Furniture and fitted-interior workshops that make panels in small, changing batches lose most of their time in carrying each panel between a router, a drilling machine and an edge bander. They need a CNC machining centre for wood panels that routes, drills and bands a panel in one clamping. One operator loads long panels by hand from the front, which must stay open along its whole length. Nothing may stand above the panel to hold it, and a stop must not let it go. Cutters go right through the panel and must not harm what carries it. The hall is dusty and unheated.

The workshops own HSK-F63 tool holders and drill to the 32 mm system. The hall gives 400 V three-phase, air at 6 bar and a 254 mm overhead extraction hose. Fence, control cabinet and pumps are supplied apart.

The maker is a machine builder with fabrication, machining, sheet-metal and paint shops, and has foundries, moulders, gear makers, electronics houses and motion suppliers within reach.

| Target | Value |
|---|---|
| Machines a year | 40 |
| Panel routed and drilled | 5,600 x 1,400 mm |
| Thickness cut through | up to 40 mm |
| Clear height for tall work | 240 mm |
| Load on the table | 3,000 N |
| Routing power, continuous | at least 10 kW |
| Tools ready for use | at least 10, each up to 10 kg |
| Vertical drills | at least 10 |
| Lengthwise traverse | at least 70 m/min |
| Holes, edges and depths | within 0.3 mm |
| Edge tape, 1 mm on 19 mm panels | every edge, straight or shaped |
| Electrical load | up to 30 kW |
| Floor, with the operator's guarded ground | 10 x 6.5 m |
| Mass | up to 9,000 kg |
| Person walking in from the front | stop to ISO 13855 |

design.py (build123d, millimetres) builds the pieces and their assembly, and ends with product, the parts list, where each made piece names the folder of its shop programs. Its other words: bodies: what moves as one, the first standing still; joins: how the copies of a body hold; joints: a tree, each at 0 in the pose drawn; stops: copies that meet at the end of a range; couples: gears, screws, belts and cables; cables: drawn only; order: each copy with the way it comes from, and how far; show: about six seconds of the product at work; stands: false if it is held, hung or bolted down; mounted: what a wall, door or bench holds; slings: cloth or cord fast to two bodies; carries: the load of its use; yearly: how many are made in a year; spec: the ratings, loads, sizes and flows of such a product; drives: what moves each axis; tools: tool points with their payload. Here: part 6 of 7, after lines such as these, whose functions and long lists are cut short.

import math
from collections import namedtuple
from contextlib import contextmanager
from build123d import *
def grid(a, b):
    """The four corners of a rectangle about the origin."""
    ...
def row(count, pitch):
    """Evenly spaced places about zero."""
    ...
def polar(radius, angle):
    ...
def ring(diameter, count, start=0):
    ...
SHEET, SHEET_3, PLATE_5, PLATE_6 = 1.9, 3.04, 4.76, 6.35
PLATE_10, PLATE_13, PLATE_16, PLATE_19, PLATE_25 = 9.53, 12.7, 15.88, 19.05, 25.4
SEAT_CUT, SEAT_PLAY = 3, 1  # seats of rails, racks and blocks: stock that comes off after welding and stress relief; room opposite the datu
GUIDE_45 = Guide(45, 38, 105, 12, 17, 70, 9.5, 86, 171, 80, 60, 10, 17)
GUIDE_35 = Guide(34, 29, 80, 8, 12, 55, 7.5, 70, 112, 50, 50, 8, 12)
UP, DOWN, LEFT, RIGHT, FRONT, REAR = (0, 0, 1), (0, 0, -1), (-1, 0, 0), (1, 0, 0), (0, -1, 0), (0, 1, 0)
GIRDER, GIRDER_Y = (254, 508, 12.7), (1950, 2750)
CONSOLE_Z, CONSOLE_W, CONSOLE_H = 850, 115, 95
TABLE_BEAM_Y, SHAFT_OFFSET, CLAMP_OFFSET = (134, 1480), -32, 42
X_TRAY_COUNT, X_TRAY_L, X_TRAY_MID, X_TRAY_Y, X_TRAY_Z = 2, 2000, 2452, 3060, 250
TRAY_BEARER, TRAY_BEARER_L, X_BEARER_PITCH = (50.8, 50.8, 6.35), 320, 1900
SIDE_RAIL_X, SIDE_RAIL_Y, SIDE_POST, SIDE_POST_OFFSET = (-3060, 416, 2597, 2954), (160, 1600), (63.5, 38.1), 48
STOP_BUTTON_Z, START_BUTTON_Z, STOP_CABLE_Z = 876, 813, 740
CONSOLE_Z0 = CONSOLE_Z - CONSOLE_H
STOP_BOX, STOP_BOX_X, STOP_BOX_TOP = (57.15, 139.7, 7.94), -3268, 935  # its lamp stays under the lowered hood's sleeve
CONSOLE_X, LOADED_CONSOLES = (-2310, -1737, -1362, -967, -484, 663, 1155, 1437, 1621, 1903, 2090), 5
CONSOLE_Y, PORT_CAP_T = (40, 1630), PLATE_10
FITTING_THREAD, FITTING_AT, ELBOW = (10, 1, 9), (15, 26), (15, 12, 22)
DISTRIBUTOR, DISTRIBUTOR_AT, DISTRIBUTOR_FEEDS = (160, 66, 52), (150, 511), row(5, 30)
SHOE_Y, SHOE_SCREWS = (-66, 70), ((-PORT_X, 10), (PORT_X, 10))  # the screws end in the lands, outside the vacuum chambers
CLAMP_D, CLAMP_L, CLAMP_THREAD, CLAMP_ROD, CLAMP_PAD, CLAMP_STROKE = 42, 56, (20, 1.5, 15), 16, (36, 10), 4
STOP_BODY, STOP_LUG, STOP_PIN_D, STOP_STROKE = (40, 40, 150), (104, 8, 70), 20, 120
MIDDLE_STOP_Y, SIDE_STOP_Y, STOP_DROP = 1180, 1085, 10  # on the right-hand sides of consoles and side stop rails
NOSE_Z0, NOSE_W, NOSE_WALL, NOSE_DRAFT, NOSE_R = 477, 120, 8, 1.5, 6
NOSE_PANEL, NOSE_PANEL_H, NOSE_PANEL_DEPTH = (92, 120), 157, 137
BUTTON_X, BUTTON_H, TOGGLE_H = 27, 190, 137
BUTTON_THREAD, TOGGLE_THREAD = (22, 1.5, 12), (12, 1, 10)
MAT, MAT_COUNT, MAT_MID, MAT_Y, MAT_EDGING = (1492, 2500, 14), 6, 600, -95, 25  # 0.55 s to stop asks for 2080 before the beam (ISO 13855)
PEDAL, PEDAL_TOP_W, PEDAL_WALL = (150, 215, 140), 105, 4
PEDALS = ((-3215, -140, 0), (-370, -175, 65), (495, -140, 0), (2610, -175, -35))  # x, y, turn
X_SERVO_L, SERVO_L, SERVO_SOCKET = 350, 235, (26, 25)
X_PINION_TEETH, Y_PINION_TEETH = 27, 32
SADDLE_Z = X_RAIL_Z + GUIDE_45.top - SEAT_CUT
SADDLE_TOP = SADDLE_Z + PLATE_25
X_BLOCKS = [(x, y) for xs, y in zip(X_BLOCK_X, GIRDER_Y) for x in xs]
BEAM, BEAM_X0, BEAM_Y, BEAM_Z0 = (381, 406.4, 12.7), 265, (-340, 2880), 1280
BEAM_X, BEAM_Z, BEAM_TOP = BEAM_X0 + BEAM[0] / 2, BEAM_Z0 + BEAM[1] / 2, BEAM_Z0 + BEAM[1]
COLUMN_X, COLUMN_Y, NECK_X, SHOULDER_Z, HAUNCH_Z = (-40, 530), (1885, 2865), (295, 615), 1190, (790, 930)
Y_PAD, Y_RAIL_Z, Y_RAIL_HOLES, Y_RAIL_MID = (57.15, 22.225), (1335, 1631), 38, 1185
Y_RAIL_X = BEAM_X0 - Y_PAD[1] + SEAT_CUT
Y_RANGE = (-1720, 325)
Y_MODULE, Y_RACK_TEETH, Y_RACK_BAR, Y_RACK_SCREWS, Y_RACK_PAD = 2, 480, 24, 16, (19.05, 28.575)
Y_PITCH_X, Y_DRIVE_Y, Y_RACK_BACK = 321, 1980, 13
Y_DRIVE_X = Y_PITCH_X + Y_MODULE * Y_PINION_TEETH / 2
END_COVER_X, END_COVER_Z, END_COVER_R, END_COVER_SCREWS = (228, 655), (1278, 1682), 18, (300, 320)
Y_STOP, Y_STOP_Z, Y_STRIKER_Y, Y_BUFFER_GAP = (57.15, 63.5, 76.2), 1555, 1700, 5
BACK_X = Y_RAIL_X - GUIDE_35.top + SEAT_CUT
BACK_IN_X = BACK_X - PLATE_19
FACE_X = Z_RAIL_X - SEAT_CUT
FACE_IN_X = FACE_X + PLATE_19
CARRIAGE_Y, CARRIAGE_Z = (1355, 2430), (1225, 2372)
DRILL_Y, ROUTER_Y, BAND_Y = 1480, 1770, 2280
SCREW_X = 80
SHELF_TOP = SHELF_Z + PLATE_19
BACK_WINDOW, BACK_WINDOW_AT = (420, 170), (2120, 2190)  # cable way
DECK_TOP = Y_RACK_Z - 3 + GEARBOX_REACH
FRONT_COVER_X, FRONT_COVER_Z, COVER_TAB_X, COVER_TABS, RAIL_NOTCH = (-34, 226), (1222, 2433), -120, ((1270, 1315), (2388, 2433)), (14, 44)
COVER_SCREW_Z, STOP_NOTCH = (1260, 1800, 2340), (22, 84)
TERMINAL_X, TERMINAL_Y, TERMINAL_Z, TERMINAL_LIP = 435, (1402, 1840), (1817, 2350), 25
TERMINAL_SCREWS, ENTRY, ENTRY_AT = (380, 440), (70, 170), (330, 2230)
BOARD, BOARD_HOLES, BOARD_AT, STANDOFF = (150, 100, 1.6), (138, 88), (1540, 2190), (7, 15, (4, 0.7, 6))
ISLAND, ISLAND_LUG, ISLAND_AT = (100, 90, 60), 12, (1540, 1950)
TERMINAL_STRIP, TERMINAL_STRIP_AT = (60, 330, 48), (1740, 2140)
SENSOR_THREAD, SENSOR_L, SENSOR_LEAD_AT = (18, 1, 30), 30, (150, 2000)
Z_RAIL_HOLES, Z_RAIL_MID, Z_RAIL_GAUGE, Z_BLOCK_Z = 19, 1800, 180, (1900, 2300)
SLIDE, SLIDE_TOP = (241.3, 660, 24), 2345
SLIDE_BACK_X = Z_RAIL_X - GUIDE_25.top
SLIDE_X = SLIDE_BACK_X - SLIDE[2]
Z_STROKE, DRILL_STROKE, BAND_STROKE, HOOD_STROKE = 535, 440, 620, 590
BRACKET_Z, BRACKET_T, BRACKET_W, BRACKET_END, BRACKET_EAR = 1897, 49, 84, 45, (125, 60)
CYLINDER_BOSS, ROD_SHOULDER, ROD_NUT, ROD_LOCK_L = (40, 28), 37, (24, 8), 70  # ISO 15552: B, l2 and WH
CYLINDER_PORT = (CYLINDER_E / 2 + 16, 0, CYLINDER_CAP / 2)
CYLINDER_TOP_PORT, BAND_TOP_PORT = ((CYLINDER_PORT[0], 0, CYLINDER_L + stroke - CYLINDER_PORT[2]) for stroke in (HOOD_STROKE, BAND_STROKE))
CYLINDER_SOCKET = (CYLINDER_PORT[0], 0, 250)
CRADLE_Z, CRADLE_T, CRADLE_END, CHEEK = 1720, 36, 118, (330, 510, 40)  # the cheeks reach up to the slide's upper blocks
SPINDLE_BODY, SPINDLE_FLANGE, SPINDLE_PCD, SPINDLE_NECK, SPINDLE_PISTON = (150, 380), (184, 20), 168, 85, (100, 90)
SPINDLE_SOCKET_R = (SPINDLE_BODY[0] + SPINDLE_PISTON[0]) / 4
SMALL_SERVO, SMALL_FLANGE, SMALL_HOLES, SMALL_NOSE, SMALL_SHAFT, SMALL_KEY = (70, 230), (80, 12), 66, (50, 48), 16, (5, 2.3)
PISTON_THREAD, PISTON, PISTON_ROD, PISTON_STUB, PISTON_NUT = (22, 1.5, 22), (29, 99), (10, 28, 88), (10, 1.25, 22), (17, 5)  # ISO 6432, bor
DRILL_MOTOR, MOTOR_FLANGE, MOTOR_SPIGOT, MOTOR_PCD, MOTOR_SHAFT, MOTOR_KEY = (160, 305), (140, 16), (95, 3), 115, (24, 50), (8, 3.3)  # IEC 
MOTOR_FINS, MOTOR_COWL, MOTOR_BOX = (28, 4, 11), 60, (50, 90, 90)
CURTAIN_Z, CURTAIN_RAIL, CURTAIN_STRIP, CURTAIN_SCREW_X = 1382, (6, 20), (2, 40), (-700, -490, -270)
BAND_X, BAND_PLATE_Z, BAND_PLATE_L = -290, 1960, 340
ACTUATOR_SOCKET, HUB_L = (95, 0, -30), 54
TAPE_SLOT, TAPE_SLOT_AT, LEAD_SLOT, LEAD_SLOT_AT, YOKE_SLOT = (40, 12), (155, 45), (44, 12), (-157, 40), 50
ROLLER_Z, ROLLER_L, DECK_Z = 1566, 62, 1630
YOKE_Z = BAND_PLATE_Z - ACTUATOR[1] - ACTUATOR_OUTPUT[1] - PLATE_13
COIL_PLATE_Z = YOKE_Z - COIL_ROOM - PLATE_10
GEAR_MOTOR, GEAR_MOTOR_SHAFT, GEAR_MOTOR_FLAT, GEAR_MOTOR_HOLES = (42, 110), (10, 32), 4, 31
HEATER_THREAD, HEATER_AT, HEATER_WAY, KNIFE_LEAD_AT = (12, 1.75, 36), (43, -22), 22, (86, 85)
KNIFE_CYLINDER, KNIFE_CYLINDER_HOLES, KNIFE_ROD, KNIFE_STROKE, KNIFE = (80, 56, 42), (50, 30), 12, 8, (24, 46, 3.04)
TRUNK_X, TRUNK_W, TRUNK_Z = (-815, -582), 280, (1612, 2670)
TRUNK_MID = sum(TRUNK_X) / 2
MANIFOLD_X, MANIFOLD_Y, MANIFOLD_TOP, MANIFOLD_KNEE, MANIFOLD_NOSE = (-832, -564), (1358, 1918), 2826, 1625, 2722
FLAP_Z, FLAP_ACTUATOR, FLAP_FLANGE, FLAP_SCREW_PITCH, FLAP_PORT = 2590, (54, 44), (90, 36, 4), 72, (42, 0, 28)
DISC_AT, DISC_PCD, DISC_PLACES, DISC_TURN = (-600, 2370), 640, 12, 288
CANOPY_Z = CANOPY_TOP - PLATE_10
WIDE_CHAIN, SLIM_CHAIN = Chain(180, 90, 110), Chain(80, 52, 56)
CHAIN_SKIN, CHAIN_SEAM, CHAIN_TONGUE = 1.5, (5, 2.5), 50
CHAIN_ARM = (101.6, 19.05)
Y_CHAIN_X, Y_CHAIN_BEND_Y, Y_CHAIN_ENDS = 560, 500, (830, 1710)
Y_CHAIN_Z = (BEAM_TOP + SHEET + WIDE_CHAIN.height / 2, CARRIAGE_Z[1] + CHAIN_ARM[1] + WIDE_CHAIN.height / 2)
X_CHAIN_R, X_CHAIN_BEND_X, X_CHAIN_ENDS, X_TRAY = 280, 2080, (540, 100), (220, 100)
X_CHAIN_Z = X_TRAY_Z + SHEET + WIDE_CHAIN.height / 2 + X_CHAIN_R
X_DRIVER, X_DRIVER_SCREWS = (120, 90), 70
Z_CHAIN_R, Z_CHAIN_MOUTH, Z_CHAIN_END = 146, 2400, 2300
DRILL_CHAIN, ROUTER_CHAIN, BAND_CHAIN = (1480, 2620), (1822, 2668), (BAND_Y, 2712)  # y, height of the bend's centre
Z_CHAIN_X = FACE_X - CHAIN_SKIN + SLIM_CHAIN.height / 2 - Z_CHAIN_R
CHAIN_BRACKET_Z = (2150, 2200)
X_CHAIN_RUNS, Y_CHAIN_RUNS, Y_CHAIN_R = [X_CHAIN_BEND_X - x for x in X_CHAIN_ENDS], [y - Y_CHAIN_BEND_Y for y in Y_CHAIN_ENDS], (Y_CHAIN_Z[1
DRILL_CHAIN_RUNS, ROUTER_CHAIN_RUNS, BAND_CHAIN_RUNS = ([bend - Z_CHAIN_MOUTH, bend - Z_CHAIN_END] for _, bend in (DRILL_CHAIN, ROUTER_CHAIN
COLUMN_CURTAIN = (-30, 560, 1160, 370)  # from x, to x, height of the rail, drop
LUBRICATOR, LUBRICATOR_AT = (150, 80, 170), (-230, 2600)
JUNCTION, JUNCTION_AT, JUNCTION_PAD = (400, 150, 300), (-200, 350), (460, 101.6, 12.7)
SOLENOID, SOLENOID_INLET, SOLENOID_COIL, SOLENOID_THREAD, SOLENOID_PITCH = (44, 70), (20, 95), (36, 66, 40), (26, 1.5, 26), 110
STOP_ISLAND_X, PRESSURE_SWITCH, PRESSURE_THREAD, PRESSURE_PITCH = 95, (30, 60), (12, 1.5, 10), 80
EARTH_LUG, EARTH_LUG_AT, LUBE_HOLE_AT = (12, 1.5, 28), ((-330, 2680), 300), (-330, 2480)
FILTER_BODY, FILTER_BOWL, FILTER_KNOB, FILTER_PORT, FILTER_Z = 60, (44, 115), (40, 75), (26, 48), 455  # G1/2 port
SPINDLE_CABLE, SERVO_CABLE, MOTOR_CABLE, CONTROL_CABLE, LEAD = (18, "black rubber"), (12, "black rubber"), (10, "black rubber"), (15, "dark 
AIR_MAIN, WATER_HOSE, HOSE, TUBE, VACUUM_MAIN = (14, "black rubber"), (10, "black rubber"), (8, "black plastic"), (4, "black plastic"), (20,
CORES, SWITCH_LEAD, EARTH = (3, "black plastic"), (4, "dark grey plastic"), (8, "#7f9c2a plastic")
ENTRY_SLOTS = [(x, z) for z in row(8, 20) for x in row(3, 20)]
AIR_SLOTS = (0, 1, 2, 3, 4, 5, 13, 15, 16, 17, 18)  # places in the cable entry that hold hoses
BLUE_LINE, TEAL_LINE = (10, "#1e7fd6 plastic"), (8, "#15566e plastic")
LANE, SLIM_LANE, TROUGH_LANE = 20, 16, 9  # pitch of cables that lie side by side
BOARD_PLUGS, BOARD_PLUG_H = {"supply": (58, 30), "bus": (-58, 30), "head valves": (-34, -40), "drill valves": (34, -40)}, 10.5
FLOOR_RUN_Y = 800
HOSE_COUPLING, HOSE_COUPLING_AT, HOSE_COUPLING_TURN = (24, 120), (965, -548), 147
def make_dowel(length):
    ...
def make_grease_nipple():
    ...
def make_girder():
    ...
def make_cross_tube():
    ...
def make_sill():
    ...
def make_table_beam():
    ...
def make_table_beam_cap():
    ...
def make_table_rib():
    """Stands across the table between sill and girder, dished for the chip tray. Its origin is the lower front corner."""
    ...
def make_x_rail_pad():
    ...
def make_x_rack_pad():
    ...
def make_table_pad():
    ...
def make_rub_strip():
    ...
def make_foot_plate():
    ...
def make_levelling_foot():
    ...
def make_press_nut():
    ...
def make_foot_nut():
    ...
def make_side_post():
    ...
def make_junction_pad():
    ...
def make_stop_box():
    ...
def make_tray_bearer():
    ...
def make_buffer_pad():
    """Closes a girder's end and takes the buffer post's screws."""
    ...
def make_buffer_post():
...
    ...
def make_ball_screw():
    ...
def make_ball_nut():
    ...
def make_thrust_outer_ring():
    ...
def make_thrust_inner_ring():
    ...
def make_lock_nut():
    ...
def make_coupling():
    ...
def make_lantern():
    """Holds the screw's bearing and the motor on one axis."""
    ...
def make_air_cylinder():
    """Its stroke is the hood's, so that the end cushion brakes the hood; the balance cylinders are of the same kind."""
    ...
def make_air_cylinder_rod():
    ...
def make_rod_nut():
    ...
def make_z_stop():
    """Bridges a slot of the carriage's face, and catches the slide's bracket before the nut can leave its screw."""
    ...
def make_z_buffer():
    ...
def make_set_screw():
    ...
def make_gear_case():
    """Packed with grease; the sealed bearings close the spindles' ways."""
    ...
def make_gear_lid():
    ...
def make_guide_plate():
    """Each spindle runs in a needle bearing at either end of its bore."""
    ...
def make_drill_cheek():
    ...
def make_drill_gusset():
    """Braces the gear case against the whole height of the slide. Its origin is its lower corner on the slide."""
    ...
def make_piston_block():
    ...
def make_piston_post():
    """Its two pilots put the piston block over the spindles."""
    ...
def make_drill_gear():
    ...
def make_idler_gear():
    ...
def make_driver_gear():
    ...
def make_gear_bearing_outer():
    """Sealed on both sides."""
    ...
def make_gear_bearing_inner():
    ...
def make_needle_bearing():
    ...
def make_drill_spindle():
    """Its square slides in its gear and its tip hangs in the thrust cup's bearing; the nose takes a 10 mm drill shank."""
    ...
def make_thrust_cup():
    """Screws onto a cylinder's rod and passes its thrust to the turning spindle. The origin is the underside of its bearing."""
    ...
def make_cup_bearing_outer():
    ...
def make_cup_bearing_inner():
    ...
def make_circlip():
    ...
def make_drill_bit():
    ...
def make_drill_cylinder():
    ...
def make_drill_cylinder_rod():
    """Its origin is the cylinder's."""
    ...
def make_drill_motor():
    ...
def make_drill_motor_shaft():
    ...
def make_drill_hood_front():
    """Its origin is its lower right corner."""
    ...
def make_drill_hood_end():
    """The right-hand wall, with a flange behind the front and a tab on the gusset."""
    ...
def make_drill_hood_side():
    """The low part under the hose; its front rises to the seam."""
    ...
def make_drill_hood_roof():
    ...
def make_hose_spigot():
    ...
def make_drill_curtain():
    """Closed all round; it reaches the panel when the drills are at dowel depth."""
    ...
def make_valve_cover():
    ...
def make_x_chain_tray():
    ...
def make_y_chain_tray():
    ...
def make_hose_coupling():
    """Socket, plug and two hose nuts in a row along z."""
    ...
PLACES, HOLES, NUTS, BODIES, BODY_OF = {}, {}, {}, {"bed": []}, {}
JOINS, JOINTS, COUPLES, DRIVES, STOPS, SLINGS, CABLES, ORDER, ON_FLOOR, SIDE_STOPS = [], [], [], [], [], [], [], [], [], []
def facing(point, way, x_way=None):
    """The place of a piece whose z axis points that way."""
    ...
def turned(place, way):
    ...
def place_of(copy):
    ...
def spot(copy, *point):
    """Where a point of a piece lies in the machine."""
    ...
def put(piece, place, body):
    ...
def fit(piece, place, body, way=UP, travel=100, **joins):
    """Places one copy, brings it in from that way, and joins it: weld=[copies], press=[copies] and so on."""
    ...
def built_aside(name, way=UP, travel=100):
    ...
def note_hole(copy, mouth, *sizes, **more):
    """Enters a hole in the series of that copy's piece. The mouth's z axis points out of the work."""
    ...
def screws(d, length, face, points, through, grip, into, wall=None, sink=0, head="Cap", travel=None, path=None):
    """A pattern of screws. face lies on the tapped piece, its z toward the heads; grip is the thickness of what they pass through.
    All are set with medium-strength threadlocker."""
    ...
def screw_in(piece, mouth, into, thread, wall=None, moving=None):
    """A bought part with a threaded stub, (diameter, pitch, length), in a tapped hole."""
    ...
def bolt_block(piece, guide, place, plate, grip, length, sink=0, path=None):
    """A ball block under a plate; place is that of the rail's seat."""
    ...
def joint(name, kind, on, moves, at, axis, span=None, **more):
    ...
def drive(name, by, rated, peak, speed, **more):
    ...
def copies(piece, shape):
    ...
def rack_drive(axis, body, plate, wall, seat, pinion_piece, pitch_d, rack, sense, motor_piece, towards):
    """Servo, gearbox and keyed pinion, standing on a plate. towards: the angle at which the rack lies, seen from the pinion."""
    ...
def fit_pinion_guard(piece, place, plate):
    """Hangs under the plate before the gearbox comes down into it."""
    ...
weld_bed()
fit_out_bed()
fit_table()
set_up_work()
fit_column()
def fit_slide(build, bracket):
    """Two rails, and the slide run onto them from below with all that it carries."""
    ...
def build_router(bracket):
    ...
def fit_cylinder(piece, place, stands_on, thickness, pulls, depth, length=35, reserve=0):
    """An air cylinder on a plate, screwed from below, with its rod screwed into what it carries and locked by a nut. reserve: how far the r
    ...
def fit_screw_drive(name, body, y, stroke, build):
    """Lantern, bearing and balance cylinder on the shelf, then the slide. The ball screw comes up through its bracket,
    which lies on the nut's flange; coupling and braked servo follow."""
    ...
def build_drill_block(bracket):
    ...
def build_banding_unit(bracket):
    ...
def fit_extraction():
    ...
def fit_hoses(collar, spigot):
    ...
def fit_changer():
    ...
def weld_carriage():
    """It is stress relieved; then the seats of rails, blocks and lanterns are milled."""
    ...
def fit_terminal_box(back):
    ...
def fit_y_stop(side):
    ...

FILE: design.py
def fit_carriage():
    fit_y_stop(1)
    with built_aside("carriage", FRONT, CARRIAGE_Y[1] - BEAM_Y[0] + 100):
        back = weld_carriage()
        fit_pinion_guard("Y pinion guard", Pos(Y_DRIVE_X, Y_DRIVE_Y, DECK_TOP - PLATE_19) * Rot(Z=-90), "Carriage deck-1")
        for y in (DRILL_Y, BAND_Y):
            for z in Y_RAIL_Z:
                bolt_block("Y block", GUIDE_35, facing((Y_RAIL_X, y, z), LEFT), back, PLATE_19 - SEAT_CUT, 25)
        screw_in("Reference switch", facing((BACK_IN_X, ROUTER_Y, Y_STOP_Z), LEFT), back, SENSOR_THREAD, PLATE_19)
        note_hole("Carriage shelf-1", Pos(*SENSOR_LEAD_AT, SHELF_TOP), 16, PLATE_19)
        fit_screw_drive("drill z", "drill slide", DRILL_Y, DRILL_STROKE, build_drill_block)
        fit_screw_drive("z", "router slide", ROUTER_Y, Z_STROKE, build_router)
        bracket = put("Rod bracket", Pos(SCREW_X, BAND_Y, BRACKET_Z), "band slide")
        cylinder = fit_cylinder("Locking cylinder", Pos(SCREW_X, BAND_Y, SHELF_TOP), "Carriage shelf-1", PLATE_19, bracket, None)
        fit_slide(build_banding_unit, bracket)
        joint("band lift", "slide", "carriage", "band slide", (SLIDE_BACK_X, BAND_Y, Z_BLOCK_Z[0]), UP, (-BAND_STROKE, 0), after={"y": -600})
        drive("band lift", cylinder, rated=990, peak=990, speed=500, brake=True)  # without air or power the rod lock holds it
        fit_terminal_box(back)
    motor = rack_drive("y", "carriage", "Carriage deck-1", PLATE_19, Pos(Y_DRIVE_X, Y_DRIVE_Y, DECK_TOP), "Y pinion", Y_MODULE * Y_PINION_TEETH, "Y rack-1", 1, "Servo", 180)
    joint("y", "slide", "column", "carriage", (BACK_X, ROUTER_Y, Y_RAIL_Z[0]), REAR, Y_RANGE)
    drive("y", motor, rated=1900, peak=3400, speed=1000, brake=True)  # 6.4 and 12 N m through 10:1 on a 64 mm pinion
    fit_y_stop(-1)
    cap = "Beam cap-1"
    cover = fit("Beam end cover", facing((sum(END_COVER_X) / 2, BEAM_Y[0] - PLATE_10, sum(END_COVER_Z) / 2), FRONT), "column", FRONT)
    screws(6, 12, place_of(cap) * Pos(Z=PLATE_10), grid(*END_COVER_SCREWS), [cover], SHEET_3, cap, PLATE_10, head="Button")
    cover = fit("Front cover", facing((FRONT_COVER_X[0], CARRIAGE_Y[0], FRONT_COVER_Z[0]), FRONT), "carriage", LEFT, 60)
    for plate, x in (("Carriage face-1", (FACE_X + FACE_IN_X) / 2), (back, (BACK_X + BACK_IN_X) / 2)):
        screws(6, 12, facing((x, CARRIAGE_Y[0], 0), FRONT), [(0, z) for z in COVER_SCREW_Z], [cover], SHEET_3, plate, head="Button")


def fit_chain(piece, place, chain, way, fixed, moving):
    """An energy chain, screwed by its tongues to two bodies. Each end is (face, what lies between, tapped copy, its wall)."""
    band = fit(piece, place, BODY_OF[fixed[2]], way, 300)
    for length, (face, between, into, wall) in ((12, fixed), (8, moving)):
        screws(6, length, face, [(0, s) for s in row(2, chain.width / 3)], [band, *between], CHAIN_SKIN + SHEET * len(between), into, wall, head="Button")
    SLINGS.append([band, BODY_OF[fixed[2]], BODY_OF[moving[2]]])


def fit_supply():
    tongue = CHAIN_TONGUE - 12
    top = X_CHAIN_Z + X_CHAIN_R - WIDE_CHAIN.height / 2
    driver = fit("X chain driver", Pos(X_CHAIN_ENDS[1] - tongue, COLUMN_Y[1], top - PLATE_6), "column", REAR)
    screws(10, 25, place_of(driver) * facing((0, 0, 0.7 * X_DRIVER[1]), REAR), [(x, 0) for x in row(2, X_DRIVER_SCREWS)], [driver], PLATE_6, "Column cheek-2", PLATE_19)
    fit_chain("X chain", facing((X_CHAIN_BEND_X, X_TRAY_Y, X_CHAIN_Z), FRONT), WIDE_CHAIN, UP,
              (Pos(X_CHAIN_ENDS[0] - tongue, X_TRAY_Y, X_TRAY_Z), ["X chain tray-1"], "Tray bearer-1", TRAY_BEARER[2]),
              (Pos(X_CHAIN_ENDS[1] - tongue, X_TRAY_Y, top), [], driver, PLATE_6))
    fit_chain("Y chain", facing((Y_CHAIN_X, Y_CHAIN_BEND_Y, sum(Y_CHAIN_Z) / 2), LEFT, FRONT), WIDE_CHAIN, UP,
              (Pos(Y_CHAIN_X, Y_CHAIN_ENDS[0] + tongue, BEAM_TOP) * Rot(Z=90), ["Y chain tray-1"], "Beam-1", BEAM[2]),
              (Pos(Y_CHAIN_X, Y_CHAIN_ENDS[1] + tongue, CARRIAGE_Z[1] + CHAIN_ARM[1]) * Rot(Z=90), [], "Chain arm-1", CHAIN_ARM[1]))
    for piece, slide, (y, z) in (("Drill chain", "Drill slide-1", DRILL_CHAIN), ("Router chain", "Router slide-1", ROUTER_CHAIN), ("Band chain", "Band slide-1", BAND_CHAIN)):
        driver = fit("Z chain driver", Pos(SLIDE_X, y, CHAIN_BRACKET_Z[0]), BODY_OF[slide], UP, 600)
        screws(6, 16, place_of(driver) * facing((0, 0, 18), LEFT), [(s, 0) for s in row(2, SLIM_CHAIN.width / 2)], [driver], PLATE_6, slide, SLIDE[2],
               path=[(-30, 0, 0), (0, -67, 0), (0, 0, 1200)])
        fit_chain(piece, facing((Z_CHAIN_X, y, z), FRONT, UP), SLIM_CHAIN, UP,
                  (facing((FACE_X, y, Z_CHAIN_MOUTH - tongue), LEFT, UP), [], "Carriage face-1", PLATE_19),
                  (facing((Z_CHAIN_X - Z_CHAIN_R + SLIM_CHAIN.height / 2, y, Z_CHAIN_END - tongue), LEFT, UP), [], driver, PLATE_6))
    curtain = fit("Column curtain", Pos(COLUMN_CURTAIN[0], COLUMN_Y[0] - CURTAIN_RAIL[0], COLUMN_CURTAIN[2]), "column", FRONT)
    screws(6, 16, facing((sum(COLUMN_CURTAIN[:2]) / 2, COLUMN_Y[0], COLUMN_CURTAIN[2] + CURTAIN_RAIL[1] / 2), FRONT), [(x, 0) for x in row(3, 260)],
           [curtain], CURTAIN_RAIL[0], "Column cheek-1", PLATE_19)
    pump = fit("Lubricator", Pos(*LUBRICATOR_AT, SADDLE_TOP), "column", LEFT, 400)
    screws(6, 16, place_of(pump), [(x, 0) for x in row(2, LUBRICATOR[0] + 2 * ISLAND_LUG)], [pump], 6, "Saddle-1")
    box = fit("Junction box", facing((JUNCTION_AT[0], GIRDER_Y[1] + GIRDER[0] / 2 + JUNCTION_PAD[2], JUNCTION_AT[1]), REAR), "bed", REAR, 300)
    screws(8, 16, place_of(box), [(x, 0) for x in row(2, JUNCTION[0] + 2 * ISLAND_LUG)], [box], 6, "Junction pad-1", JUNCTION_PAD[2])
    unit = fit("Air service unit", facing((JUNCTION_AT[0] + JUNCTION[0] / 2, spot(box, 0, 0, JUNCTION[1] / 2)[1], FILTER_Z), RIGHT), "bed", RIGHT)
    screws(6, 16, place_of(unit), [(x, FILTER_BODY / 2 - 8) for x in row(2, FILTER_BODY + 2 * ISLAND_LUG)], [unit], 6, box, travel=100)
    roof = Pos(JUNCTION_AT[0], place_of(unit).position.Y, JUNCTION_AT[1] + JUNCTION[2] / 2)
    for x in (-SOLENOID_PITCH, 0):  # the pump's vacuum for the pods and for the panel
        screw_in("Table valve", roof * Pos(X=x), box, SOLENOID_THREAD)
    island = fit("Valve island", roof * Pos(X=STOP_ISLAND_X), "bed")  # the air of the consoles' stop pins and of each side stop
    screws(4, 12, place_of(island), [(0, y) for y in row(2, ISLAND[1] + ISLAND_LUG)], [island], 6, box)
    for z in row(3, PRESSURE_PITCH):  # one on each vacuum circuit and one on the air
        screw_in("Pressure switch", roof * facing((-JUNCTION[0] / 2, 0, z - JUNCTION[2] / 2), LEFT), box, PRESSURE_THREAD)
    on_arm = Pos(EARTH_LUG_AT[1], place_of("Chain arm-1").position.Y, CARRIAGE_Z[1] + CHAIN_ARM[1]) * Rot(Z=90)
    for seat, plate, wall in ((Pos(*EARTH_LUG_AT[0], SADDLE_TOP), "Saddle-1", None), (on_arm, "Chain arm-1", CHAIN_ARM[1])):
        screws(6, 12, seat, [(0, 0)], [fit("Earth lug", seat, BODY_OF[plate])], EARTH_LUG[1], plate, wall, head="Button")


fit_carriage()
fit_supply()
fit_hoses(*fit_extraction())
fit_changer()


# ---------------------------------------------------------------- layout of cables and hoses

def cable(kind, *points):
    """Each point is (body, place, heading)."""
    CABLES.append({"d": kind[0], "finish": kind[1], "through": [[body, tuple(Vector(at)), tuple(Vector(way).normalized())] for body, at, way in points]})


def lane(course, offset, layer=0):
    """One cable's way in a bundle; the course's points also say which way the bundle is wide."""
    return [(body, Vector(at) + Vector(wide).normalized() * offset + Vector(way).cross(Vector(wide)).normalized() * layer, way) for body, at, way, wide in course]


def plug(copy, point, way=DOWN):
    """Where a cable meets a bought part, in that part's coordinates."""
    return BODY_OF[copy], spot(copy, *point), turned(place_of(copy), way)


def through_chain(band, radius, runs, moving):
    course = [((-runs[0], -radius), RIGHT)] + [(polar(radius, a), (*polar(1, a + 90), 0)) for a in range(-90, 91, 45)] + [((-runs[1], radius), LEFT)]
    return [(moving if at[1] > 1 else BODY_OF[band], spot(band, *at), turned(place_of(band), way), turned(place_of(band), UP)) for at, way in course]


def coil(body, start, end, radius, turns):
    """The points of a spiral hose about a straight line."""
    axis = Plane(start, z_dir=Vector(end) - Vector(start))
    rise = math.dist(start, end) / turns
    return [(body, axis.from_local_coords((*polar(radius, a), rise * a / 360)), turned(axis.location, (*polar(2 * math.pi * radius, a + 90), rise)))
            for a in range(0, 360 * turns + 1, 90)]


def wire_gantry():
    box_y, top = spot("Junction box-1", 0, 0, JUNCTION[1] / 2)[1], (0, 0, SERVO_L + SERVO_SOCKET[1])
    to_column = [("bed", (JUNCTION_AT[0] + JUNCTION[0] / 2, box_y, X_CHAIN_Z - X_CHAIN_R), RIGHT, FRONT),
                 *through_chain("X chain-1", X_CHAIN_R, X_CHAIN_RUNS, "column")]
    cable(SERVO_CABLE, *lane(to_column, 3 * LANE, -LANE / 2), ("column", (-110, 2830, 960), (0, -1, 0.3)), ("column", (-130, 2200, 1320), (0, -1, 0.3)),
          plug("X servo-1", (0, 0, X_SERVO_L + SERVO_SOCKET[1])))
    cable(SERVO_CABLE, *lane(to_column, 3 * LANE, LANE / 2), ("column", (-90, 2830, 1000), (0, -1, 0.5)), ("column", (-120, 2500, 1380), (0, -1, 1)),
          ("column", (-260, DISC_AT[1], CANOPY_Z + ACTUATOR_SOCKET[2]), LEFT), plug("Rotary actuator-2", ACTUATOR_SOCKET, LEFT))
    cable(LEAD, *lane(to_column, 2 * LANE, LANE / 2), ("column", (-190, 2830, 1000), (-0.3, -1, 0)), plug("Lubricator-1", (0, 0, LUBRICATOR[2])))

    to_head = to_column + [("column", (-100, X_TRAY_Y, 1060), UP, FRONT), ("column", (230, X_TRAY_Y, 1330), (1, 0, 0.4), FRONT),
                           ("column", (500, X_TRAY_Y, 1530), (0.5, 0, 1), (-1, -1, 0.5)), ("column", (Y_CHAIN_X, BEAM_Y[1] - 30, Y_CHAIN_Z[0]), FRONT, LEFT),
                           *through_chain("Y chain-1", Y_CHAIN_R, Y_CHAIN_RUNS, "carriage")]
    body, barrel = "carriage", (EARTH_LUG[2], 0, 0.35 * EARTH_LUG[0])
    cable(EARTH, *lane(to_column, LANE, 1.5 * LANE), ("column", (-140, 2870, 1010), FRONT), ("column", (-200, 2690, 930), DOWN), plug("Earth lug-1", barrel, LEFT))
    cable(EARTH, *lane(to_head, 0, 1.5 * LANE), (body, (440, 1850, 2430), LEFT), plug("Earth lug-2", barrel, LEFT))
    note_hole("Saddle-1", Pos(*LUBE_HOLE_AT, SADDLE_TOP), 26, PLATE_25)
    for n, (x, y) in enumerate(ring(12, len(X_BLOCKS)), 1):  # grease for the X blocks; the other blocks have nipples
        block, hole = place_of(f"X block-{n}").position, Vector(*LUBE_HOLE_AT) + Vector(x, y)
        way = math.copysign(1, block.Y - hole.Y)
        cable(TUBE, plug("Lubricator-1", (10 * n - 35, -LUBRICATOR[1] / 2, 40), FRONT), ("column", (hole.X, hole.Y, SADDLE_TOP), DOWN), ("column", (hole.X, hole.Y, SADDLE_Z), DOWN),
              ("column", (hole.X, hole.Y + 30 * way, SADDLE_Z - 20), (0, way, 0)), ("column", (block.X, block.Y - way * GUIDE_45.block_w / 2, SADDLE_Z - 20), (0, way, 0)))
    cable(SERVO_CABLE, *lane(to_head, 2 * LANE, -LANE / 2), (body, (420, 1940, 2380), (-1, 1, -1)), plug("Servo-3", top))
    cable(SERVO_CABLE, *lane(to_head, LANE, LANE / 2), (body, (400, 1880, 2480), LEFT), (body, (220, 1800, 2520), (-1, -0.5, 0)), plug("Servo-2", top))
    cable(SERVO_CABLE, *lane(to_head, 0, LANE / 2), (body, (400, 1900, 2460), LEFT), (body, (260, 1700, 2480), FRONT), (body, (170, 1520, 2500), (-1, -1, 0)), plug("Servo-1", top))

    to_router = [(body, (500, 2020, 2330), (-0.5, 1, -0.6), (1, 0.5, 0)), (body, (BACK_X, 2130, 2235), LEFT, DOWN), (body, (4, 1960, 2270), FRONT, DOWN),
                 *through_chain("Router chain-1", Z_CHAIN_R, ROUTER_CHAIN_RUNS, "router slide")]
    sockets = [plug("Spindle motor-1", (*polar(SPINDLE_SOCKET_R, angle), SPINDLE_BODY[1] + SERVO_SOCKET[1])) for angle in row(3, -45)]
    ends = zip((SERVO_CABLE, WATER_HOSE, SPINDLE_CABLE, WATER_HOSE), [plug("C servo-1", (0, 0, SMALL_SERVO[1] + SERVO_SOCKET[1])), *sockets])
    for k, (kind, end) in enumerate(ends):
        cable(kind, *lane(to_head, (k // 2 - 3) * LANE, (k % 2 - 0.5) * LANE), *lane(to_router, (k - 1.5) * SLIM_LANE, 5), end)

    to_band = [(body, (BACK_X, 2170, 2190), LEFT, DOWN), (body, (50, 2170, 2190), LEFT, DOWN), (body, (2, 2220, 2200), REAR, DOWN),
               *[(on, at, way, REAR) for on, at, way, _ in through_chain("Band chain-1", Z_CHAIN_R, BAND_CHAIN_RUNS, "band slide")]]
    cable(SERVO_CABLE, *lane(to_head, -LANE, LANE / 2), (body, (520, 2080, 2320), (-0.5, 1, -0.6)), *lane(to_band, 1.5 * SLIM_LANE),
          ("band slide", (BAND_X, BAND_Y + 160, 2200), DOWN), ("band slide", (BAND_X, BAND_Y + 160, BAND_PLATE_Z + CRADLE_T), DOWN), plug("Rotary actuator-1", ACTUATOR_SOCKET, LEFT))

    # Supply, bus and air end in the terminal box; the small leads and hoses start there.
    def entry(slot, way):
        return body, (ENTRY_AT[0] + ENTRY_SLOTS[slot][0], TERMINAL_Y[1], ENTRY_AT[1] + ENTRY_SLOTS[slot][1]), way

    def terminal(slot, way):
        return body, (BACK_X + SHEET + TERMINAL_STRIP[2], TERMINAL_STRIP_AT[0] - ENTRY_SLOTS[slot][0], entry(slot, way)[1][2]), way

    def valve(slot, way):
        line, port = divmod(AIR_SLOTS.index(slot), 6)
        return body, spot("Valve island-2", row(6, ISLAND[0] / 6)[port], row(2, -ISLAND[1] / 2)[line], ISLAND[2]), way

    for kind, slot, end, place in ((AIR_MAIN, 5, valve, (LANE, -LANE / 2)), (CONTROL_CABLE, 11, terminal, (0, -LANE / 2)), (MOTOR_CABLE, 14, terminal, (-LANE, -LANE / 2)),
                                   (LEAD, 23, terminal, (-LANE, 1.5 * LANE))):
        start, *way = lane(to_head, *place)
        if kind == AIR_MAIN:
            start = plug("Air service unit-1", (0, 0, FILTER_BODY / 2 + FILTER_PORT[1]), UP)
        cable(kind, start, *way, (body, (470 - place[0], 1950, 2350 - place[0]), (-1, 0, -1)), entry(slot, FRONT), end(slot, LEFT))

    for name, (x, y) in BOARD_PLUGS.items():  # the valve board's four leads
        on_strip = plug("Terminal strip-1", (-TERMINAL_STRIP[0] / 2, BOARD_AT[1] - TERMINAL_STRIP_AT[1] + y - x / 2, TERMINAL_STRIP[2] - 6), RIGHT)
        on_island = plug("Valve island-2", (x, ISLAND[1] / 2, ISLAND[2] / 4), FRONT)
        cable(LEAD, plug("Valve board-1", (x, y, BOARD_PLUG_H), UP), on_island if name == "head valves" else on_strip)

    def from_box(slot, window):
        return (valve if slot in AIR_SLOTS else terminal)(slot, RIGHT), entry(slot, REAR), (body, (300, window[1][1] - 90, (2250 + window[1][2]) / 2 + 20), (-0.4, 1, -0.3))

    def branch(kind, slot, *points):
        cable(kind, *from_box(slot, (body, tuple(points[0][1]))), *points)

    to_drills = [(body, (BACK_X, 2100, 2180), LEFT, DOWN), (body, (2, 1960, 2185), FRONT, DOWN), (body, (2, 1650, 2200), FRONT, DOWN),
                 *through_chain("Drill chain-1", Z_CHAIN_R, DRILL_CHAIN_RUNS, "drill slide")]
    branch(MOTOR_CABLE, 6, *lane(to_drills[:3], -SLIM_LANE), *lane(to_drills[3:], -SLIM_LANE, 7), ("drill slide", (-290, 1496, 2190), DOWN), ("drill slide", (-215, 1490, 2115), RIGHT),
           ("drill slide", (-142, DRILL_Y, 2040), DOWN), plug("Drill motor-1", (DRILL_MOTOR[0] / 2 + 22, 0, (DRILL_MOTOR[1] + MOTOR_BOX[2]) / 2)))
    for kind, slot, offset in ((LEAD, 7, 0), (HOSE, 0, SLIM_LANE)):
        branch(kind, slot, *lane(to_drills[:3], offset), *lane(to_drills[3:], offset, 7), plug("Valve island-1", (ISLAND[0] / 2, SLIM_LANE - 2 * offset, ISLAND[2] / 4), LEFT))
    for n, port in enumerate((x, z) for x in row(6, ISLAND[0] / 6) for z in (0.6 * ISLAND[2], 0.85 * ISLAND[2])):  # under the cover's roof to each cylinder
        start, end = plug("Valve island-1", (port[0], 2 - ISLAND[1] / 2, port[1]), FRONT), plug(f"Drill cylinder-{n + 1}", (0, 0, PISTON[1] + 12))
        over = Vector(*end[1][:2]) - Vector(*start[1][:2])
        cable(TUBE, start, ("drill slide", Vector(*start[1][:2], end[1][2] + min(over.length / 2, 30)) + over / 2, over), end)

    def to_cylinder(kind, slot, z, end):
        """In by the window, along the carriage's back at that height, and up or down to a fitting."""
        x, (_, y, level) = BACK_IN_X - 12, end[1]
        way, rise = REAR if y > BACK_WINDOW_AT[0] else FRONT, math.copysign(1, level - z)
        branch(kind, slot, (body, (BACK_X + 8, 2070, z), LEFT), (body, (x, 2070 + 40 * way[1], z), way), (body, (x, y - 35 * way[1], z), way),
               (body, (x, y, z + 35 * rise), (0, 0, rise)), (body, (x, y, level - 35 * rise), (0, 0, rise)), end)

    for n in (1, 2):  # the balance cylinders, with the limit switches of their slides
        to_cylinder(HOSE, n, 2200 - 12 * n, plug(f"Air cylinder-{n}", CYLINDER_PORT, LEFT))
        to_cylinder(SWITCH_LEAD, 18 + n, 2172 - 6 * n, plug(f"Air cylinder-{n}", CYLINDER_SOCKET, LEFT))
    to_cylinder(HOSE, 17, 2152, plug("Locking cylinder-1", CYLINDER_PORT, LEFT))  # frees the rod lock
    for kind, slot, z, port in ((HOSE, 3, 2164, CYLINDER_PORT), (HOSE, 18, 2188, BAND_TOP_PORT), (SWITCH_LEAD, 21, 2176, CYLINDER_SOCKET)):
        to_cylinder(kind, slot, z, plug("Locking cylinder-1", (*port[:2], port[2] + ROD_LOCK_L), LEFT))
    for kind, slot, port, z in ((HOSE, 4, CYLINDER_PORT, 0), (HOSE, 15, CYLINDER_TOP_PORT, 10), (SWITCH_LEAD, 22, CYLINDER_SOCKET, 20)):  # the hood
        branch(kind, slot, (body, (BACK_X, 2050 + z, 2250), LEFT), (body, (90, 2030 + z, 2340), UP), (body, (-30, 2030 + z, 2430), LEFT),
               (body, (TRUNK_MID + 90, 2070 + z, 2380), LEFT), plug("Air cylinder-3", port, LEFT))
    branch(HOSE, 16, *lane(to_router[1:], 1.5 * SLIM_LANE, SLIM_LANE), plug("Spindle motor-1", (0, 0, SPINDLE_BODY[1] + SPINDLE_PISTON[1] + SERVO_SOCKET[1])))  # frees the tool
    cable(TUBE, plug("Air cylinder-3", (CYLINDER_TOP_PORT[0] - 8, 8, CYLINDER_TOP_PORT[2]), REAR),  # the air that lowers the hood opens the flap
          (body, (TRUNK_X[0] + 20, MANIFOLD_Y[1] + 30, MANIFOLD_NOSE), DOWN), (body, (TRUNK_X[0] - FLAP_PORT[2], MANIFOLD_Y[1] - 40, FLAP_Z), FRONT),
          plug("Flap actuator-1", FLAP_PORT, LEFT))
    branch(LEAD, 8, (body, (BACK_X + 8, 2090, 2140), LEFT), (body, (*SENSOR_LEAD_AT, SHELF_TOP + 20), DOWN), (body, (*SENSOR_LEAD_AT, Y_STOP_Z + 100), DOWN),
           (body, (SENSOR_LEAD_AT[0], ROUTER_Y + 6, Y_STOP_Z), FRONT))

    def swivel(x, y, z, way):
        return "band swivel", (BAND_X + x, BAND_Y + y, z), way

    def motor_side(n):
        centre = Vector(spot(f"Roller motor-{n}", 0, 0, GEAR_MOTOR[1] / 2))
        way = (centre - Vector(BAND_X, BAND_Y, centre.Z)).normalized()
        return "band swivel", centre - way * GEAR_MOTOR[0] / 2, way

    ends = ([swivel(30, -100, DECK_Z + 80, RIGHT), plug("Glue heater-1", (0, 0, 18))], [motor_side(2)], [motor_side(1)],
            [swivel(*KNIFE_LEAD_AT, DECK_Z + 2 * PLATE_13, DOWN), swivel(*KNIFE_LEAD_AT, DECK_Z - 2, DOWN), plug("Knife cylinder-1", (0, KNIFE_CYLINDER[1], 0), FRONT)])
    slot_x, slot_y = LEAD_SLOT_AT
    for slot, offset, end in zip((12, 10, 9, 13), row(4, TROUGH_LANE), ends):  # down the hollow shaft, out under the yoke and round the coil
        branch(HOSE if slot in AIR_SLOTS else LEAD, slot, *lane(to_band, offset), ("band slide", (BAND_X, BAND_Y + offset, 2200), DOWN), swivel(5, offset, YOKE_Z + 30, DOWN),
               swivel(-31, offset, YOKE_Z - 6, LEFT), swivel(slot_x + 35, slot_y + offset, YOKE_Z - 6, LEFT), swivel(slot_x, slot_y + offset, YOKE_Z - 41, DOWN),
               swivel(slot_x, slot_y + offset, COIL_PLATE_Z - 10, DOWN), *end)

def wire_bed():
    box_x, box_y, _ = spot("Junction box-1", 0, 0, JUNCTION[1] / 2)

    def along_floor(offset, x, kind, *points):
        """On from under the table, along the floor and up into the junction box."""
        home, y, z = box_x + offset, FLOOR_RUN_Y + abs(offset), kind[0] / 2
        way = math.copysign(1, home - x)
        across = [("bed", (x + 100 * way, y, z), (way, 0, 0)), ("bed", (home - 100 * way, y, z), (way, 0, 0))] * (abs(home - x) > 300)
        cable(kind, *points, ("bed", (x, y - 100, z), REAR), *across, ("bed", (home, y + (100 if across else 500), z), REAR), ("bed", (home, box_y - 150, z), REAR),
              ("bed", (home, box_y, JUNCTION_AT[1] - JUNCTION[2] / 2), UP))

    def behind_table(x):
        """Down between table and girder, and forward under the chip tray."""
        return ("bed", (x, 1720, 600), DOWN), ("bed", (x, 1400, 200), FRONT), ("bed", (x, 700, 200), FRONT), ("bed", (x, 600, 100), DOWN)

    back = -BUTTON_THREAD[2]  # cores of the stop button's cable go on to the start button and the lamp
    cable(CORES, plug("Emergency stop-1", (-8, 0, back)), ("bed", (STOP_BOX_X - 10, TABLE_BEAM_Y[0] - 10, (STOP_BUTTON_Z + START_BUTTON_Z) / 2), DOWN),
          plug("Start button-1", (-6, 0, back), UP))
    cable(CORES, plug("Emergency stop-1", (0, 8, back)), plug("Signal lamp-1", (0, 0, back), UP))
    outlet = plug("Air service unit-1", (-FILTER_PORT[1], 0, FILTER_BODY / 2), LEFT)
    roof = JUNCTION_AT[1] + JUNCTION[2] / 2
    cable(HOSE, outlet, ("bed", (outlet[1][0], box_y - 72, roof + 30), UP), ("bed", (box_x + JUNCTION[0] / 2 - 35, box_y - 45, roof), DOWN))
    cable(HOSE, outlet, ("bed", (outlet[1][0] + 10, box_y - 72, roof + 90), UP), plug("Valve island-3", (ISLAND[0] / 4, -ISLAND[1] / 4, ISLAND[2])))
    cable(LEAD, plug("Valve island-3", (ISLAND[0] / 2, 0, ISLAND[2] / 2 - 6), RIGHT), plug("Valve island-3", (ISLAND[0] / 2 + 24, 0, 0)))
    for n in (1, 2, 3):
        plug_z = PRESSURE_SWITCH[1] + 12
        cable(SWITCH_LEAD, *[plug(f"Pressure switch-{n}", at, way) for at, way in (((0, 0, plug_z), UP), ((22, 0, plug_z + 22), RIGHT), ((44, 0, plug_z), DOWN), ((44, 0, 0), DOWN))])
    for n in (1, 2):
        cable(LEAD, plug(f"Table valve-{n}", (-SOLENOID_COIL[0] / 2, 50, SOLENOID[1] / 2), LEFT), plug(f"Table valve-{n}", (-SOLENOID_PITCH / 2, 50, 0)))
    runs = [(STOP_BOX_X, MOTOR_CABLE, plug("Emergency stop-1", (0, 0, -BUTTON_THREAD[2] - 6), FRONT), ("bed", (STOP_BOX_X, TABLE_BEAM_Y[0] + STOP_BOX[1] / 2 - 10, STOP_CABLE_Z), REAR),
             ("bed", (STOP_BOX_X, 1600, STOP_CABLE_Z), REAR), *behind_table(STOP_BOX_X))]
    for x, cylinder in zip(SIDE_RAIL_X, SIDE_STOPS):  # a side stop's hose and the lead of its switch run along its rail
        for kind, depth in ((HOSE, 50), (SWITCH_LEAD, 40)):
            start, drop = plug(cylinder, (-STOP_BODY[0] / 2, STOP_BODY[1] / 2, -depth), LEFT), x - depth
            runs.append((drop, kind, start, ("bed", (start[1][0], SIDE_RAIL_Y[1], start[1][2]), REAR), *behind_table(drop)))
    for n in range(1, MAT_COUNT + 1):
        start = plug(f"Mat edging-{n}", (-200, MAT_EDGING, MAT[2] / 2), REAR)
        runs.append((start[1][0], LEAD, start))
    for n in range(1, len(PEDALS) + 1):
        start = plug(f"Foot switch-{n}", (0, PEDAL[1] / 2, 20), REAR)
        runs.append((start[1][0] + 60 * start[2][0], LEAD, start, ("bed", (start[1][0] + 60 * start[2][0], 40, 20), REAR)))
    for x, kind in zip(DISTRIBUTOR_FEEDS, (VACUUM_MAIN, VACUUM_MAIN, AIR_MAIN, AIR_MAIN, MOTOR_CABLE)):
        start = plug("Distributor-1", (x, 0, 0))
        runs.append((start[1][0], kind, start, ("bed", (start[1][0], 200, 410), DOWN), ("bed", (start[1][0], 400, 60), (0, 1, -0.4))))
    start, level = plug("Hose coupling-1", (0, 0, HOSE_COUPLING[1]), UP), MAT[2] + AIR_MAIN[0] / 2
    runs.append((1500, AIR_MAIN, start, ("bed", (994, -143, level), (1, 0.5, 0)), ("bed", (1395, -13, level), (1, 0.6, 0)), ("bed", (1500, 200, level), REAR)))
    for offset, run in zip(row(len(runs), (JUNCTION[0] - LANE) / len(runs)), sorted(runs, key=lambda run: run[0])):
        along_floor(offset, *run)


def pipe_console(n, x):
    """Two vacuum hoses, the air for clamps and coupler, the switched air for the stop pins and the lead of the pins' switches lie in the trough
    and rise inside the nose; thin tubes go on to the clamps and, from the selector, to either stop pin."""
    body, side = f"console {n}", math.copysign(1, x - DISTRIBUTOR_AT[0])
    level = DISTRIBUTOR_AT[1] - 18 + TROUGH_LANE * sum(0 < side * (other - x) for other in CONSOLE_X)
    panel_y = CONSOLE_Y[0] - PORT_CAP_T - NOSE_PANEL_DEPTH + BUTTON_THREAD[2]
    beside, middle_x, rear_y = x + CONSOLE_W / 2 + 2.5, x + (CONSOLE_W + STOP_BODY[1]) / 2, CONSOLE_Y[1] + 32
    heights = [CONSOLE_Z0 + 4 + 5 * k for k in range(5)]

    def from_panel(across, h, way=REAR):
        return body, (x + across, panel_y, NOSE_Z0 + h), way

    def to_trough(across, y, down_at=-35):
        return [(body, (x + across, down_at, level + 60), DOWN), (body, (x + across, 25, level), REAR), (body, (x + across - 70 * side, y, level), (-side, 0, 0)),
                ("bed", (DISTRIBUTOR_AT[0] + side * DISTRIBUTOR[0] / 2, y, level), (-side, 0, 0))]

    def from_nose(z):
        return [(body, (x + 38, CONSOLE_Y[0] - 5, CONSOLE_Z0 - 40), (1, 1, 1)), (body, (beside + 2, CONSOLE_Y[0] + 18, CONSOLE_Z0 - 6), (0.2, 1, 1.2)), (body, (beside, CONSOLE_Y[0] + 55, z), REAR)]

    def under_stop(z, inward):
        """Dips under the console, past the middle stop."""
        dip = [(200, beside, z), (140, beside + 1, CONSOLE_Z0 - 8), (70, beside - inward, CONSOLE_Z0 - 6)]
        return [(body, (across, MIDDLE_STOP_Y + way * off, height), REAR) for way, points in ((-1, dip), (1, dip[::-1])) for off, across, height in points]

    def to_clamp(z, y):
        rear = y + SHOE_Y[1] + 5
        return [(body, (beside, rear, z), REAR), (body, (beside, rear + 28, z - 28), (-0.3, 0, -1)),
                (body, (x, y + CLAMP_OFFSET + CLAMP_D / 2, CONSOLE_Z0 - PLATE_16 - CLAMP_L / 2), FRONT)]

    def to_middle_stop(z):
        return [(body, (beside, MIDDLE_STOP_Y - 130, z), REAR), (body, (middle_x, MIDDLE_STOP_Y - STOP_BODY[0] / 2, z), REAR)]

    def to_rear_stop(z):
        return [(body, (beside, CONSOLE_Y[1], z), REAR), (body, (x + STOP_BODY[0] / 2, rear_y, z), LEFT)]

    for k, across, y in zip((1, 0), row(2, 2 * FITTING_AT[0]), (70, 90)):
        cable(HOSE, plug(f"Hose fitting-{2 * n - k}", (0, -ELBOW[2], ELBOW[1]), FRONT), *to_trough(across, y, -20))
    cable(HOSE, from_panel(BUTTON_X, BUTTON_H), *to_trough(0, 80))
    cable(HOSE, from_panel(-BUTTON_X, TOGGLE_H), *to_trough(-BUTTON_X, 60))
    cable(TUBE, from_panel(BUTTON_X - 6, BUTTON_H), from_panel(4 - BUTTON_X, BUTTON_H, FRONT))  # the air goes on to the clamps' button
    cable(TUBE, from_panel(-BUTTON_X, BUTTON_H - 5), *from_nose(heights[0]), *to_clamp(heights[0], TABLE_BEAM_Y[0]))
    cable(TUBE, from_panel(-BUTTON_X, BUTTON_H + 5), *from_nose(heights[1]), *under_stop(heights[1], 18), *to_clamp(heights[1], TABLE_BEAM_Y[1]))
    cable(TUBE, from_panel(-BUTTON_X, TOGGLE_H - 4), *from_nose(heights[2]), *under_stop(heights[2], 12), *to_rear_stop(heights[2]))
    cable(TUBE, from_panel(-BUTTON_X, TOGGLE_H + 4), *from_nose(heights[3]), *to_middle_stop(heights[3]))
    lead = [(on, at, -Vector(way)) for on, at, way in to_trough(BUTTON_X, 52)[::-1]]
    cable(SWITCH_LEAD, *lead, *from_nose(heights[4]), *to_middle_stop(heights[4]))
    cable(SWITCH_LEAD, (body, (middle_x, MIDDLE_STOP_Y + STOP_BODY[0] / 2, heights[4]), REAR), *to_rear_stop(heights[4]))


def hang_air_lines():
    cable(BLUE_LINE, ("bed", (DISTRIBUTOR_AT[0] - DISTRIBUTOR[0] / 2, 73, 482), LEFT), ("bed", (-2640, 73, 482), LEFT), ("bed", (-2715, 0, 485), FRONT),
          *coil("bed", (-2720, -60, 430), (-2705, -70, 145), 32, 7), *coil("bed", (-2690, -100, 62), (-2630, -200, 62), 42, 9))
    cable(TEAL_LINE, plug("Air coupler-3", (0, 0, 42), UP), *coil("bed", (1090, -70, 440), (1130, -230, 150), 45, 3), *coil("bed", (1130, -300, 100), (1180, -600, 100), 80, 4),
          plug("Hose coupling-1", (0, 0, 0), UP))


wire_gantry()
wire_bed()
for number, console_x in enumerate(CONSOLE_X, 1):
    pipe_console(number, console_x)
hang_air_lines()


if __name__ == "__main__":
    assembly = Compound(children=[
        *copies("Girder", make_girder()),  # Girder
        *copies("Cross tube", make_cross_tube()),  # Cross tube
        *copies("Table rib", make_table_rib()),  # Table rib
        *copies("Sill", make_sill()),  # Sill
        *copies("Table beam", make_table_beam()),  # Table beam
        *copies("Table pad", make_table_pad()),  # Table pad
        *copies("Table beam cap", make_table_beam_cap()),  # Table beam cap
        *copies("Rub strip", make_rub_strip()),  # Rub strip
        *copies("X rail pad", make_x_rail_pad()),  # X rail pad
        *copies("X rack pad", make_x_rack_pad()),  # X rack pad
        *copies("Buffer pad", make_buffer_pad()),  # Buffer pad
        *copies("Foot plate", make_foot_plate()),  # Foot plate
        PLACES["Stop box"][0] * make_stop_box(),  # Stop box-1
        PLACES["Junction pad"][0] * make_junction_pad(),  # Junction pad-1
        *copies("Tray bearer", make_tray_bearer()),  # Tray bearer
        *copies("X chain tray", make_x_chain_tray()),  # X chain tray
        *copies("Levelling foot", make_levelling_foot()),  # Levelling foot
        *copies("Foot nut", make_foot_nut()),  # Foot nut
        *copies("X rail", make_x_rail()),  # X rail
        PLACES["X rack"][0] * make_x_rack(),  # X rack-1
        *copies("Console shaft", make_console_shaft()),  # Console shaft
        *copies("Chip tray", make_chip_tray()),  # Chip tray
        *copies("Skirt", make_skirt()),  # Skirt
        *copies("Hose trough", make_hose_trough()),  # Hose trough
        PLACES["Feed skirt"][0] * make_feed_skirt(),  # Feed skirt-1
        *copies("Press nut", make_press_nut()),  # Press nut
        PLACES["Feed trough"][0] * make_feed_trough(),  # Feed trough-1
        PLACES["Distributor"][0] * make_distributor(),  # Distributor-1
        *copies("Side post", make_side_post()),  # Side post
        *copies("Side stop rail", make_side_stop_rail()),  # Side stop rail
        *copies("Stop cylinder", make_stop_cylinder()),  # Stop cylinder
        *copies("Stop pin", make_stop_pin()),  # Stop pin
        *copies("Console", make_console()),  # Console
        *copies("Console shoe", make_console_shoe()),  # Console shoe
        *copies("Ball bush", make_ball_bush()),  # Ball bush
        *copies("Clamp cylinder", make_clamp_cylinder()),  # Clamp cylinder
        *copies("Clamp plunger", make_clamp_plunger()),  # Clamp plunger
        *copies("Port valve", make_port_valve()),  # Port valve
        *copies("Console port cap", make_console_port_cap()),  # Console port cap
        *copies("Hose fitting", make_hose_fitting()),  # Hose fitting
        *copies("Console nose", make_console_nose()),  # Console nose
        *copies("Valve button", make_valve_button()),  # Valve button
        *copies("Stop pin valve", make_stop_pin_valve()),  # Stop pin valve
        *copies("Console cap", make_console_cap()),  # Console cap
        *copies("Air coupler", make_air_coupler()),  # Air coupler
        *copies("End guard", make_end_guard()),  # End guard
        PLACES["Emergency stop"][0] * make_emergency_stop(),  # Emergency stop-1
        PLACES["Start button"][0] * make_start_button(),  # Start button-1
        PLACES["Cable gland"][0] * make_cable_gland(),  # Cable gland-1
        PLACES["Stop box lid"][0] * make_stop_box_lid(),  # Stop box lid-1
        PLACES["Signal lamp"][0] * make_signal_lamp(),  # Signal lamp-1
        *copies("Pod", make_pod()),  # Pod
        *copies("Pod gasket", make_pod_gasket()),  # Pod gasket
        *copies("Pod seal", make_pod_seal()),  # Pod seal
        PLACES["Panel"][0] * make_panel(),  # Panel-1
        *copies("Mat edging", make_mat_edging()),  # Mat edging
        *copies("Safety mat", make_safety_mat()),  # Safety mat
        *copies("Foot switch", make_foot_switch()),  # Foot switch
        *copies("Foot switch pedal", make_foot_switch_pedal()),  # Foot switch pedal
        PLACES["Hose coupling"][0] * make_hose_coupling(),  # Hose coupling-1
        PLACES["Saddle"][0] * make_saddle(),  # Saddle-1
        *copies("Column web", make_column_web()),  # Column web
        PLACES["Column left wall"][0] * make_column_left_wall(),  # Column left wall-1
        *copies("Saddle gusset", make_saddle_gusset()),  # Saddle gusset
        *copies("X striker", make_x_striker()),  # X striker
        PLACES["Column shoulder"][0] * make_column_shoulder(),  # Column shoulder-1
        *copies("Column cheek", make_column_cheek()),  # Column cheek
        PLACES["Beam"][0] * make_beam(),  # Beam-1
        *copies("Beam cap", make_beam_cap()),  # Beam cap
        *copies("Y rail pad", make_y_rail_pad()),  # Y rail pad
        *copies("Y rack pad", make_y_rack_pad()),  # Y rack pad
        PLACES["Y chain tray"][0] * make_y_chain_tray(),  # Y chain tray-1
        *copies("X block", make_x_block()),  # X block
        *copies("Y rail", make_y_rail()),  # Y rail
        PLACES["Y rack"][0] * make_y_rack(),  # Y rack-1
        PLACES["X pinion guard"][0] * make_x_pinion_guard(),  # X pinion guard-1
        *copies("Gearbox", make_gearbox()),  # Gearbox
        *copies("Gearbox input", make_gearbox_input()),  # Gearbox input
        *copies("Gearbox output", make_gearbox_output()),  # Gearbox output
        *copies("Pinion key", make_pinion_key()),  # Pinion key
        PLACES["X pinion"][0] * make_x_pinion(),  # X pinion-1
        *copies("End washer", make_end_washer()),  # End washer
        PLACES["X servo"][0] * make_x_servo(),  # X servo-1
        PLACES["X servo rotor"][0] * make_x_servo_rotor(),  # X servo rotor-1
        *copies("Buffer post", make_buffer_post()),  # Buffer post
        *copies("X buffer", make_x_buffer()),  # X buffer
        *copies("Y stop", make_y_stop()),  # Y stop
        *copies("Buffer", make_buffer()),  # Buffer
        PLACES["Carriage back"][0] * make_carriage_back(),  # Carriage back-1
        PLACES["Carriage shelf"][0] * make_carriage_shelf(),  # Carriage shelf-1
        *copies("Carriage rib", make_carriage_rib()),  # Carriage rib
        *copies("Carriage side", make_carriage_side()),  # Carriage side
        PLACES["Carriage face"][0] * make_carriage_face(),  # Carriage face-1
        PLACES["Carriage deck"][0] * make_carriage_deck(),  # Carriage deck-1
        *copies("Deck gusset", make_deck_gusset()),  # Deck gusset
        PLACES["Y striker"][0] * make_y_striker(),  # Y striker-1
        PLACES["Chain arm"][0] * make_chain_arm(),  # Chain arm-1
        PLACES["Y pinion guard"][0] * make_y_pinion_guard(),  # Y pinion guard-1
        *copies("Y block", make_y_block()),  # Y block
        PLACES["Reference switch"][0] * make_reference_switch(),  # Reference switch-1
        *copies("Lantern", make_lantern()),  # Lantern
        *copies("Thrust outer ring", make_thrust_outer_ring()),  # Thrust outer ring
        *copies("Thrust inner ring", make_thrust_inner_ring()),  # Thrust inner ring
        *copies("Z buffer", make_z_buffer()),  # Z buffer
        *copies("Nut bracket", make_nut_bracket()),  # Nut bracket
        *copies("Air cylinder", make_air_cylinder()),  # Air cylinder
        *copies("Air cylinder rod", make_air_cylinder_rod()),  # Air cylinder rod
        *copies("Rod nut", make_rod_nut()),  # Rod nut
        *copies("Z rail", make_z_rail()),  # Z rail
        PLACES["Drill slide"][0] * make_drill_slide(),  # Drill slide-1
        *copies("Z block", make_z_block()),  # Z block
        PLACES["Gear case"][0] * make_gear_case(),  # Gear case-1
        *copies("Drill cheek", make_drill_cheek()),  # Drill cheek
        *copies("Dowel 8x80", make_dowel(80)),  # Dowel 8x80
        *copies("Dowel 8x30", make_dowel(30)),  # Dowel 8x30
        PLACES["Guide plate"][0] * make_guide_plate(),  # Guide plate-1
        *copies("Needle bearing", make_needle_bearing()),  # Needle bearing
        *copies("Drill gusset", make_drill_gusset()),  # Drill gusset
        *copies("Drill gear", make_drill_gear()),  # Drill gear
        *copies("Gear bearing outer", make_gear_bearing_outer()),  # Gear bearing outer
        *copies("Gear bearing inner", make_gear_bearing_inner()),  # Gear bearing inner
        PLACES["Idler gear"][0] * make_idler_gear(),  # Idler gear-1
        PLACES["Gear lid"][0] * make_gear_lid(),  # Gear lid-1
        PLACES["Drill motor"][0] * make_drill_motor(),  # Drill motor-1
        PLACES["Drill motor shaft"][0] * make_drill_motor_shaft(),  # Drill motor shaft-1
        PLACES["Driver gear"][0] * make_driver_gear(),  # Driver gear-1
        *copies("Piston post", make_piston_post()),  # Piston post
        *copies("Grease nipple", make_grease_nipple()),  # Grease nipple
        *copies("Drill spindle", make_drill_spindle()),  # Drill spindle
        *copies("Drill bit", make_drill_bit()),  # Drill bit
        *copies("Set screw", make_set_screw()),  # Set screw
        *copies("Cup bearing outer", make_cup_bearing_outer()),  # Cup bearing outer
        *copies("Cup bearing inner", make_cup_bearing_inner()),  # Cup bearing inner
        *copies("Thrust cup", make_thrust_cup()),  # Thrust cup
        *copies("Circlip", make_circlip()),  # Circlip
        PLACES["Piston block"][0] * make_piston_block(),  # Piston block-1
        *copies("Drill cylinder", make_drill_cylinder()),  # Drill cylinder
        *copies("Drill cylinder rod", make_drill_cylinder_rod()),  # Drill cylinder rod
        PLACES["Valve cover"][0] * make_valve_cover(),  # Valve cover-1
        *copies("Valve island", make_valve_island()),  # Valve island
        PLACES["Drill hood end"][0] * make_drill_hood_end(),  # Drill hood end-1
        PLACES["Drill hood front"][0] * make_drill_hood_front(),  # Drill hood front-1
        PLACES["Drill hood side"][0] * make_drill_hood_side(),  # Drill hood side-1
        PLACES["Drill hood roof"][0] * make_drill_hood_roof(),  # Drill hood roof-1
        *copies("Hose spigot", make_hose_spigot()),  # Hose spigot
        PLACES["Drill curtain"][0] * make_drill_curtain(),  # Drill curtain-1
        *copies("Ball screw", make_ball_screw()),  # Ball screw
        *copies("Ball nut", make_ball_nut()),  # Ball nut
        *copies("Lock nut", make_lock_nut()),  # Lock nut
        *copies("Coupling", make_coupling()),  # Coupling
        *copies("Servo", make_servo()),  # Servo
        *copies("Servo rotor", make_servo_rotor()),  # Servo rotor
        *copies("Z stop", make_z_stop()),  # Z stop
        PLACES["Router slide"][0] * make_router_slide(),  # Router slide-1
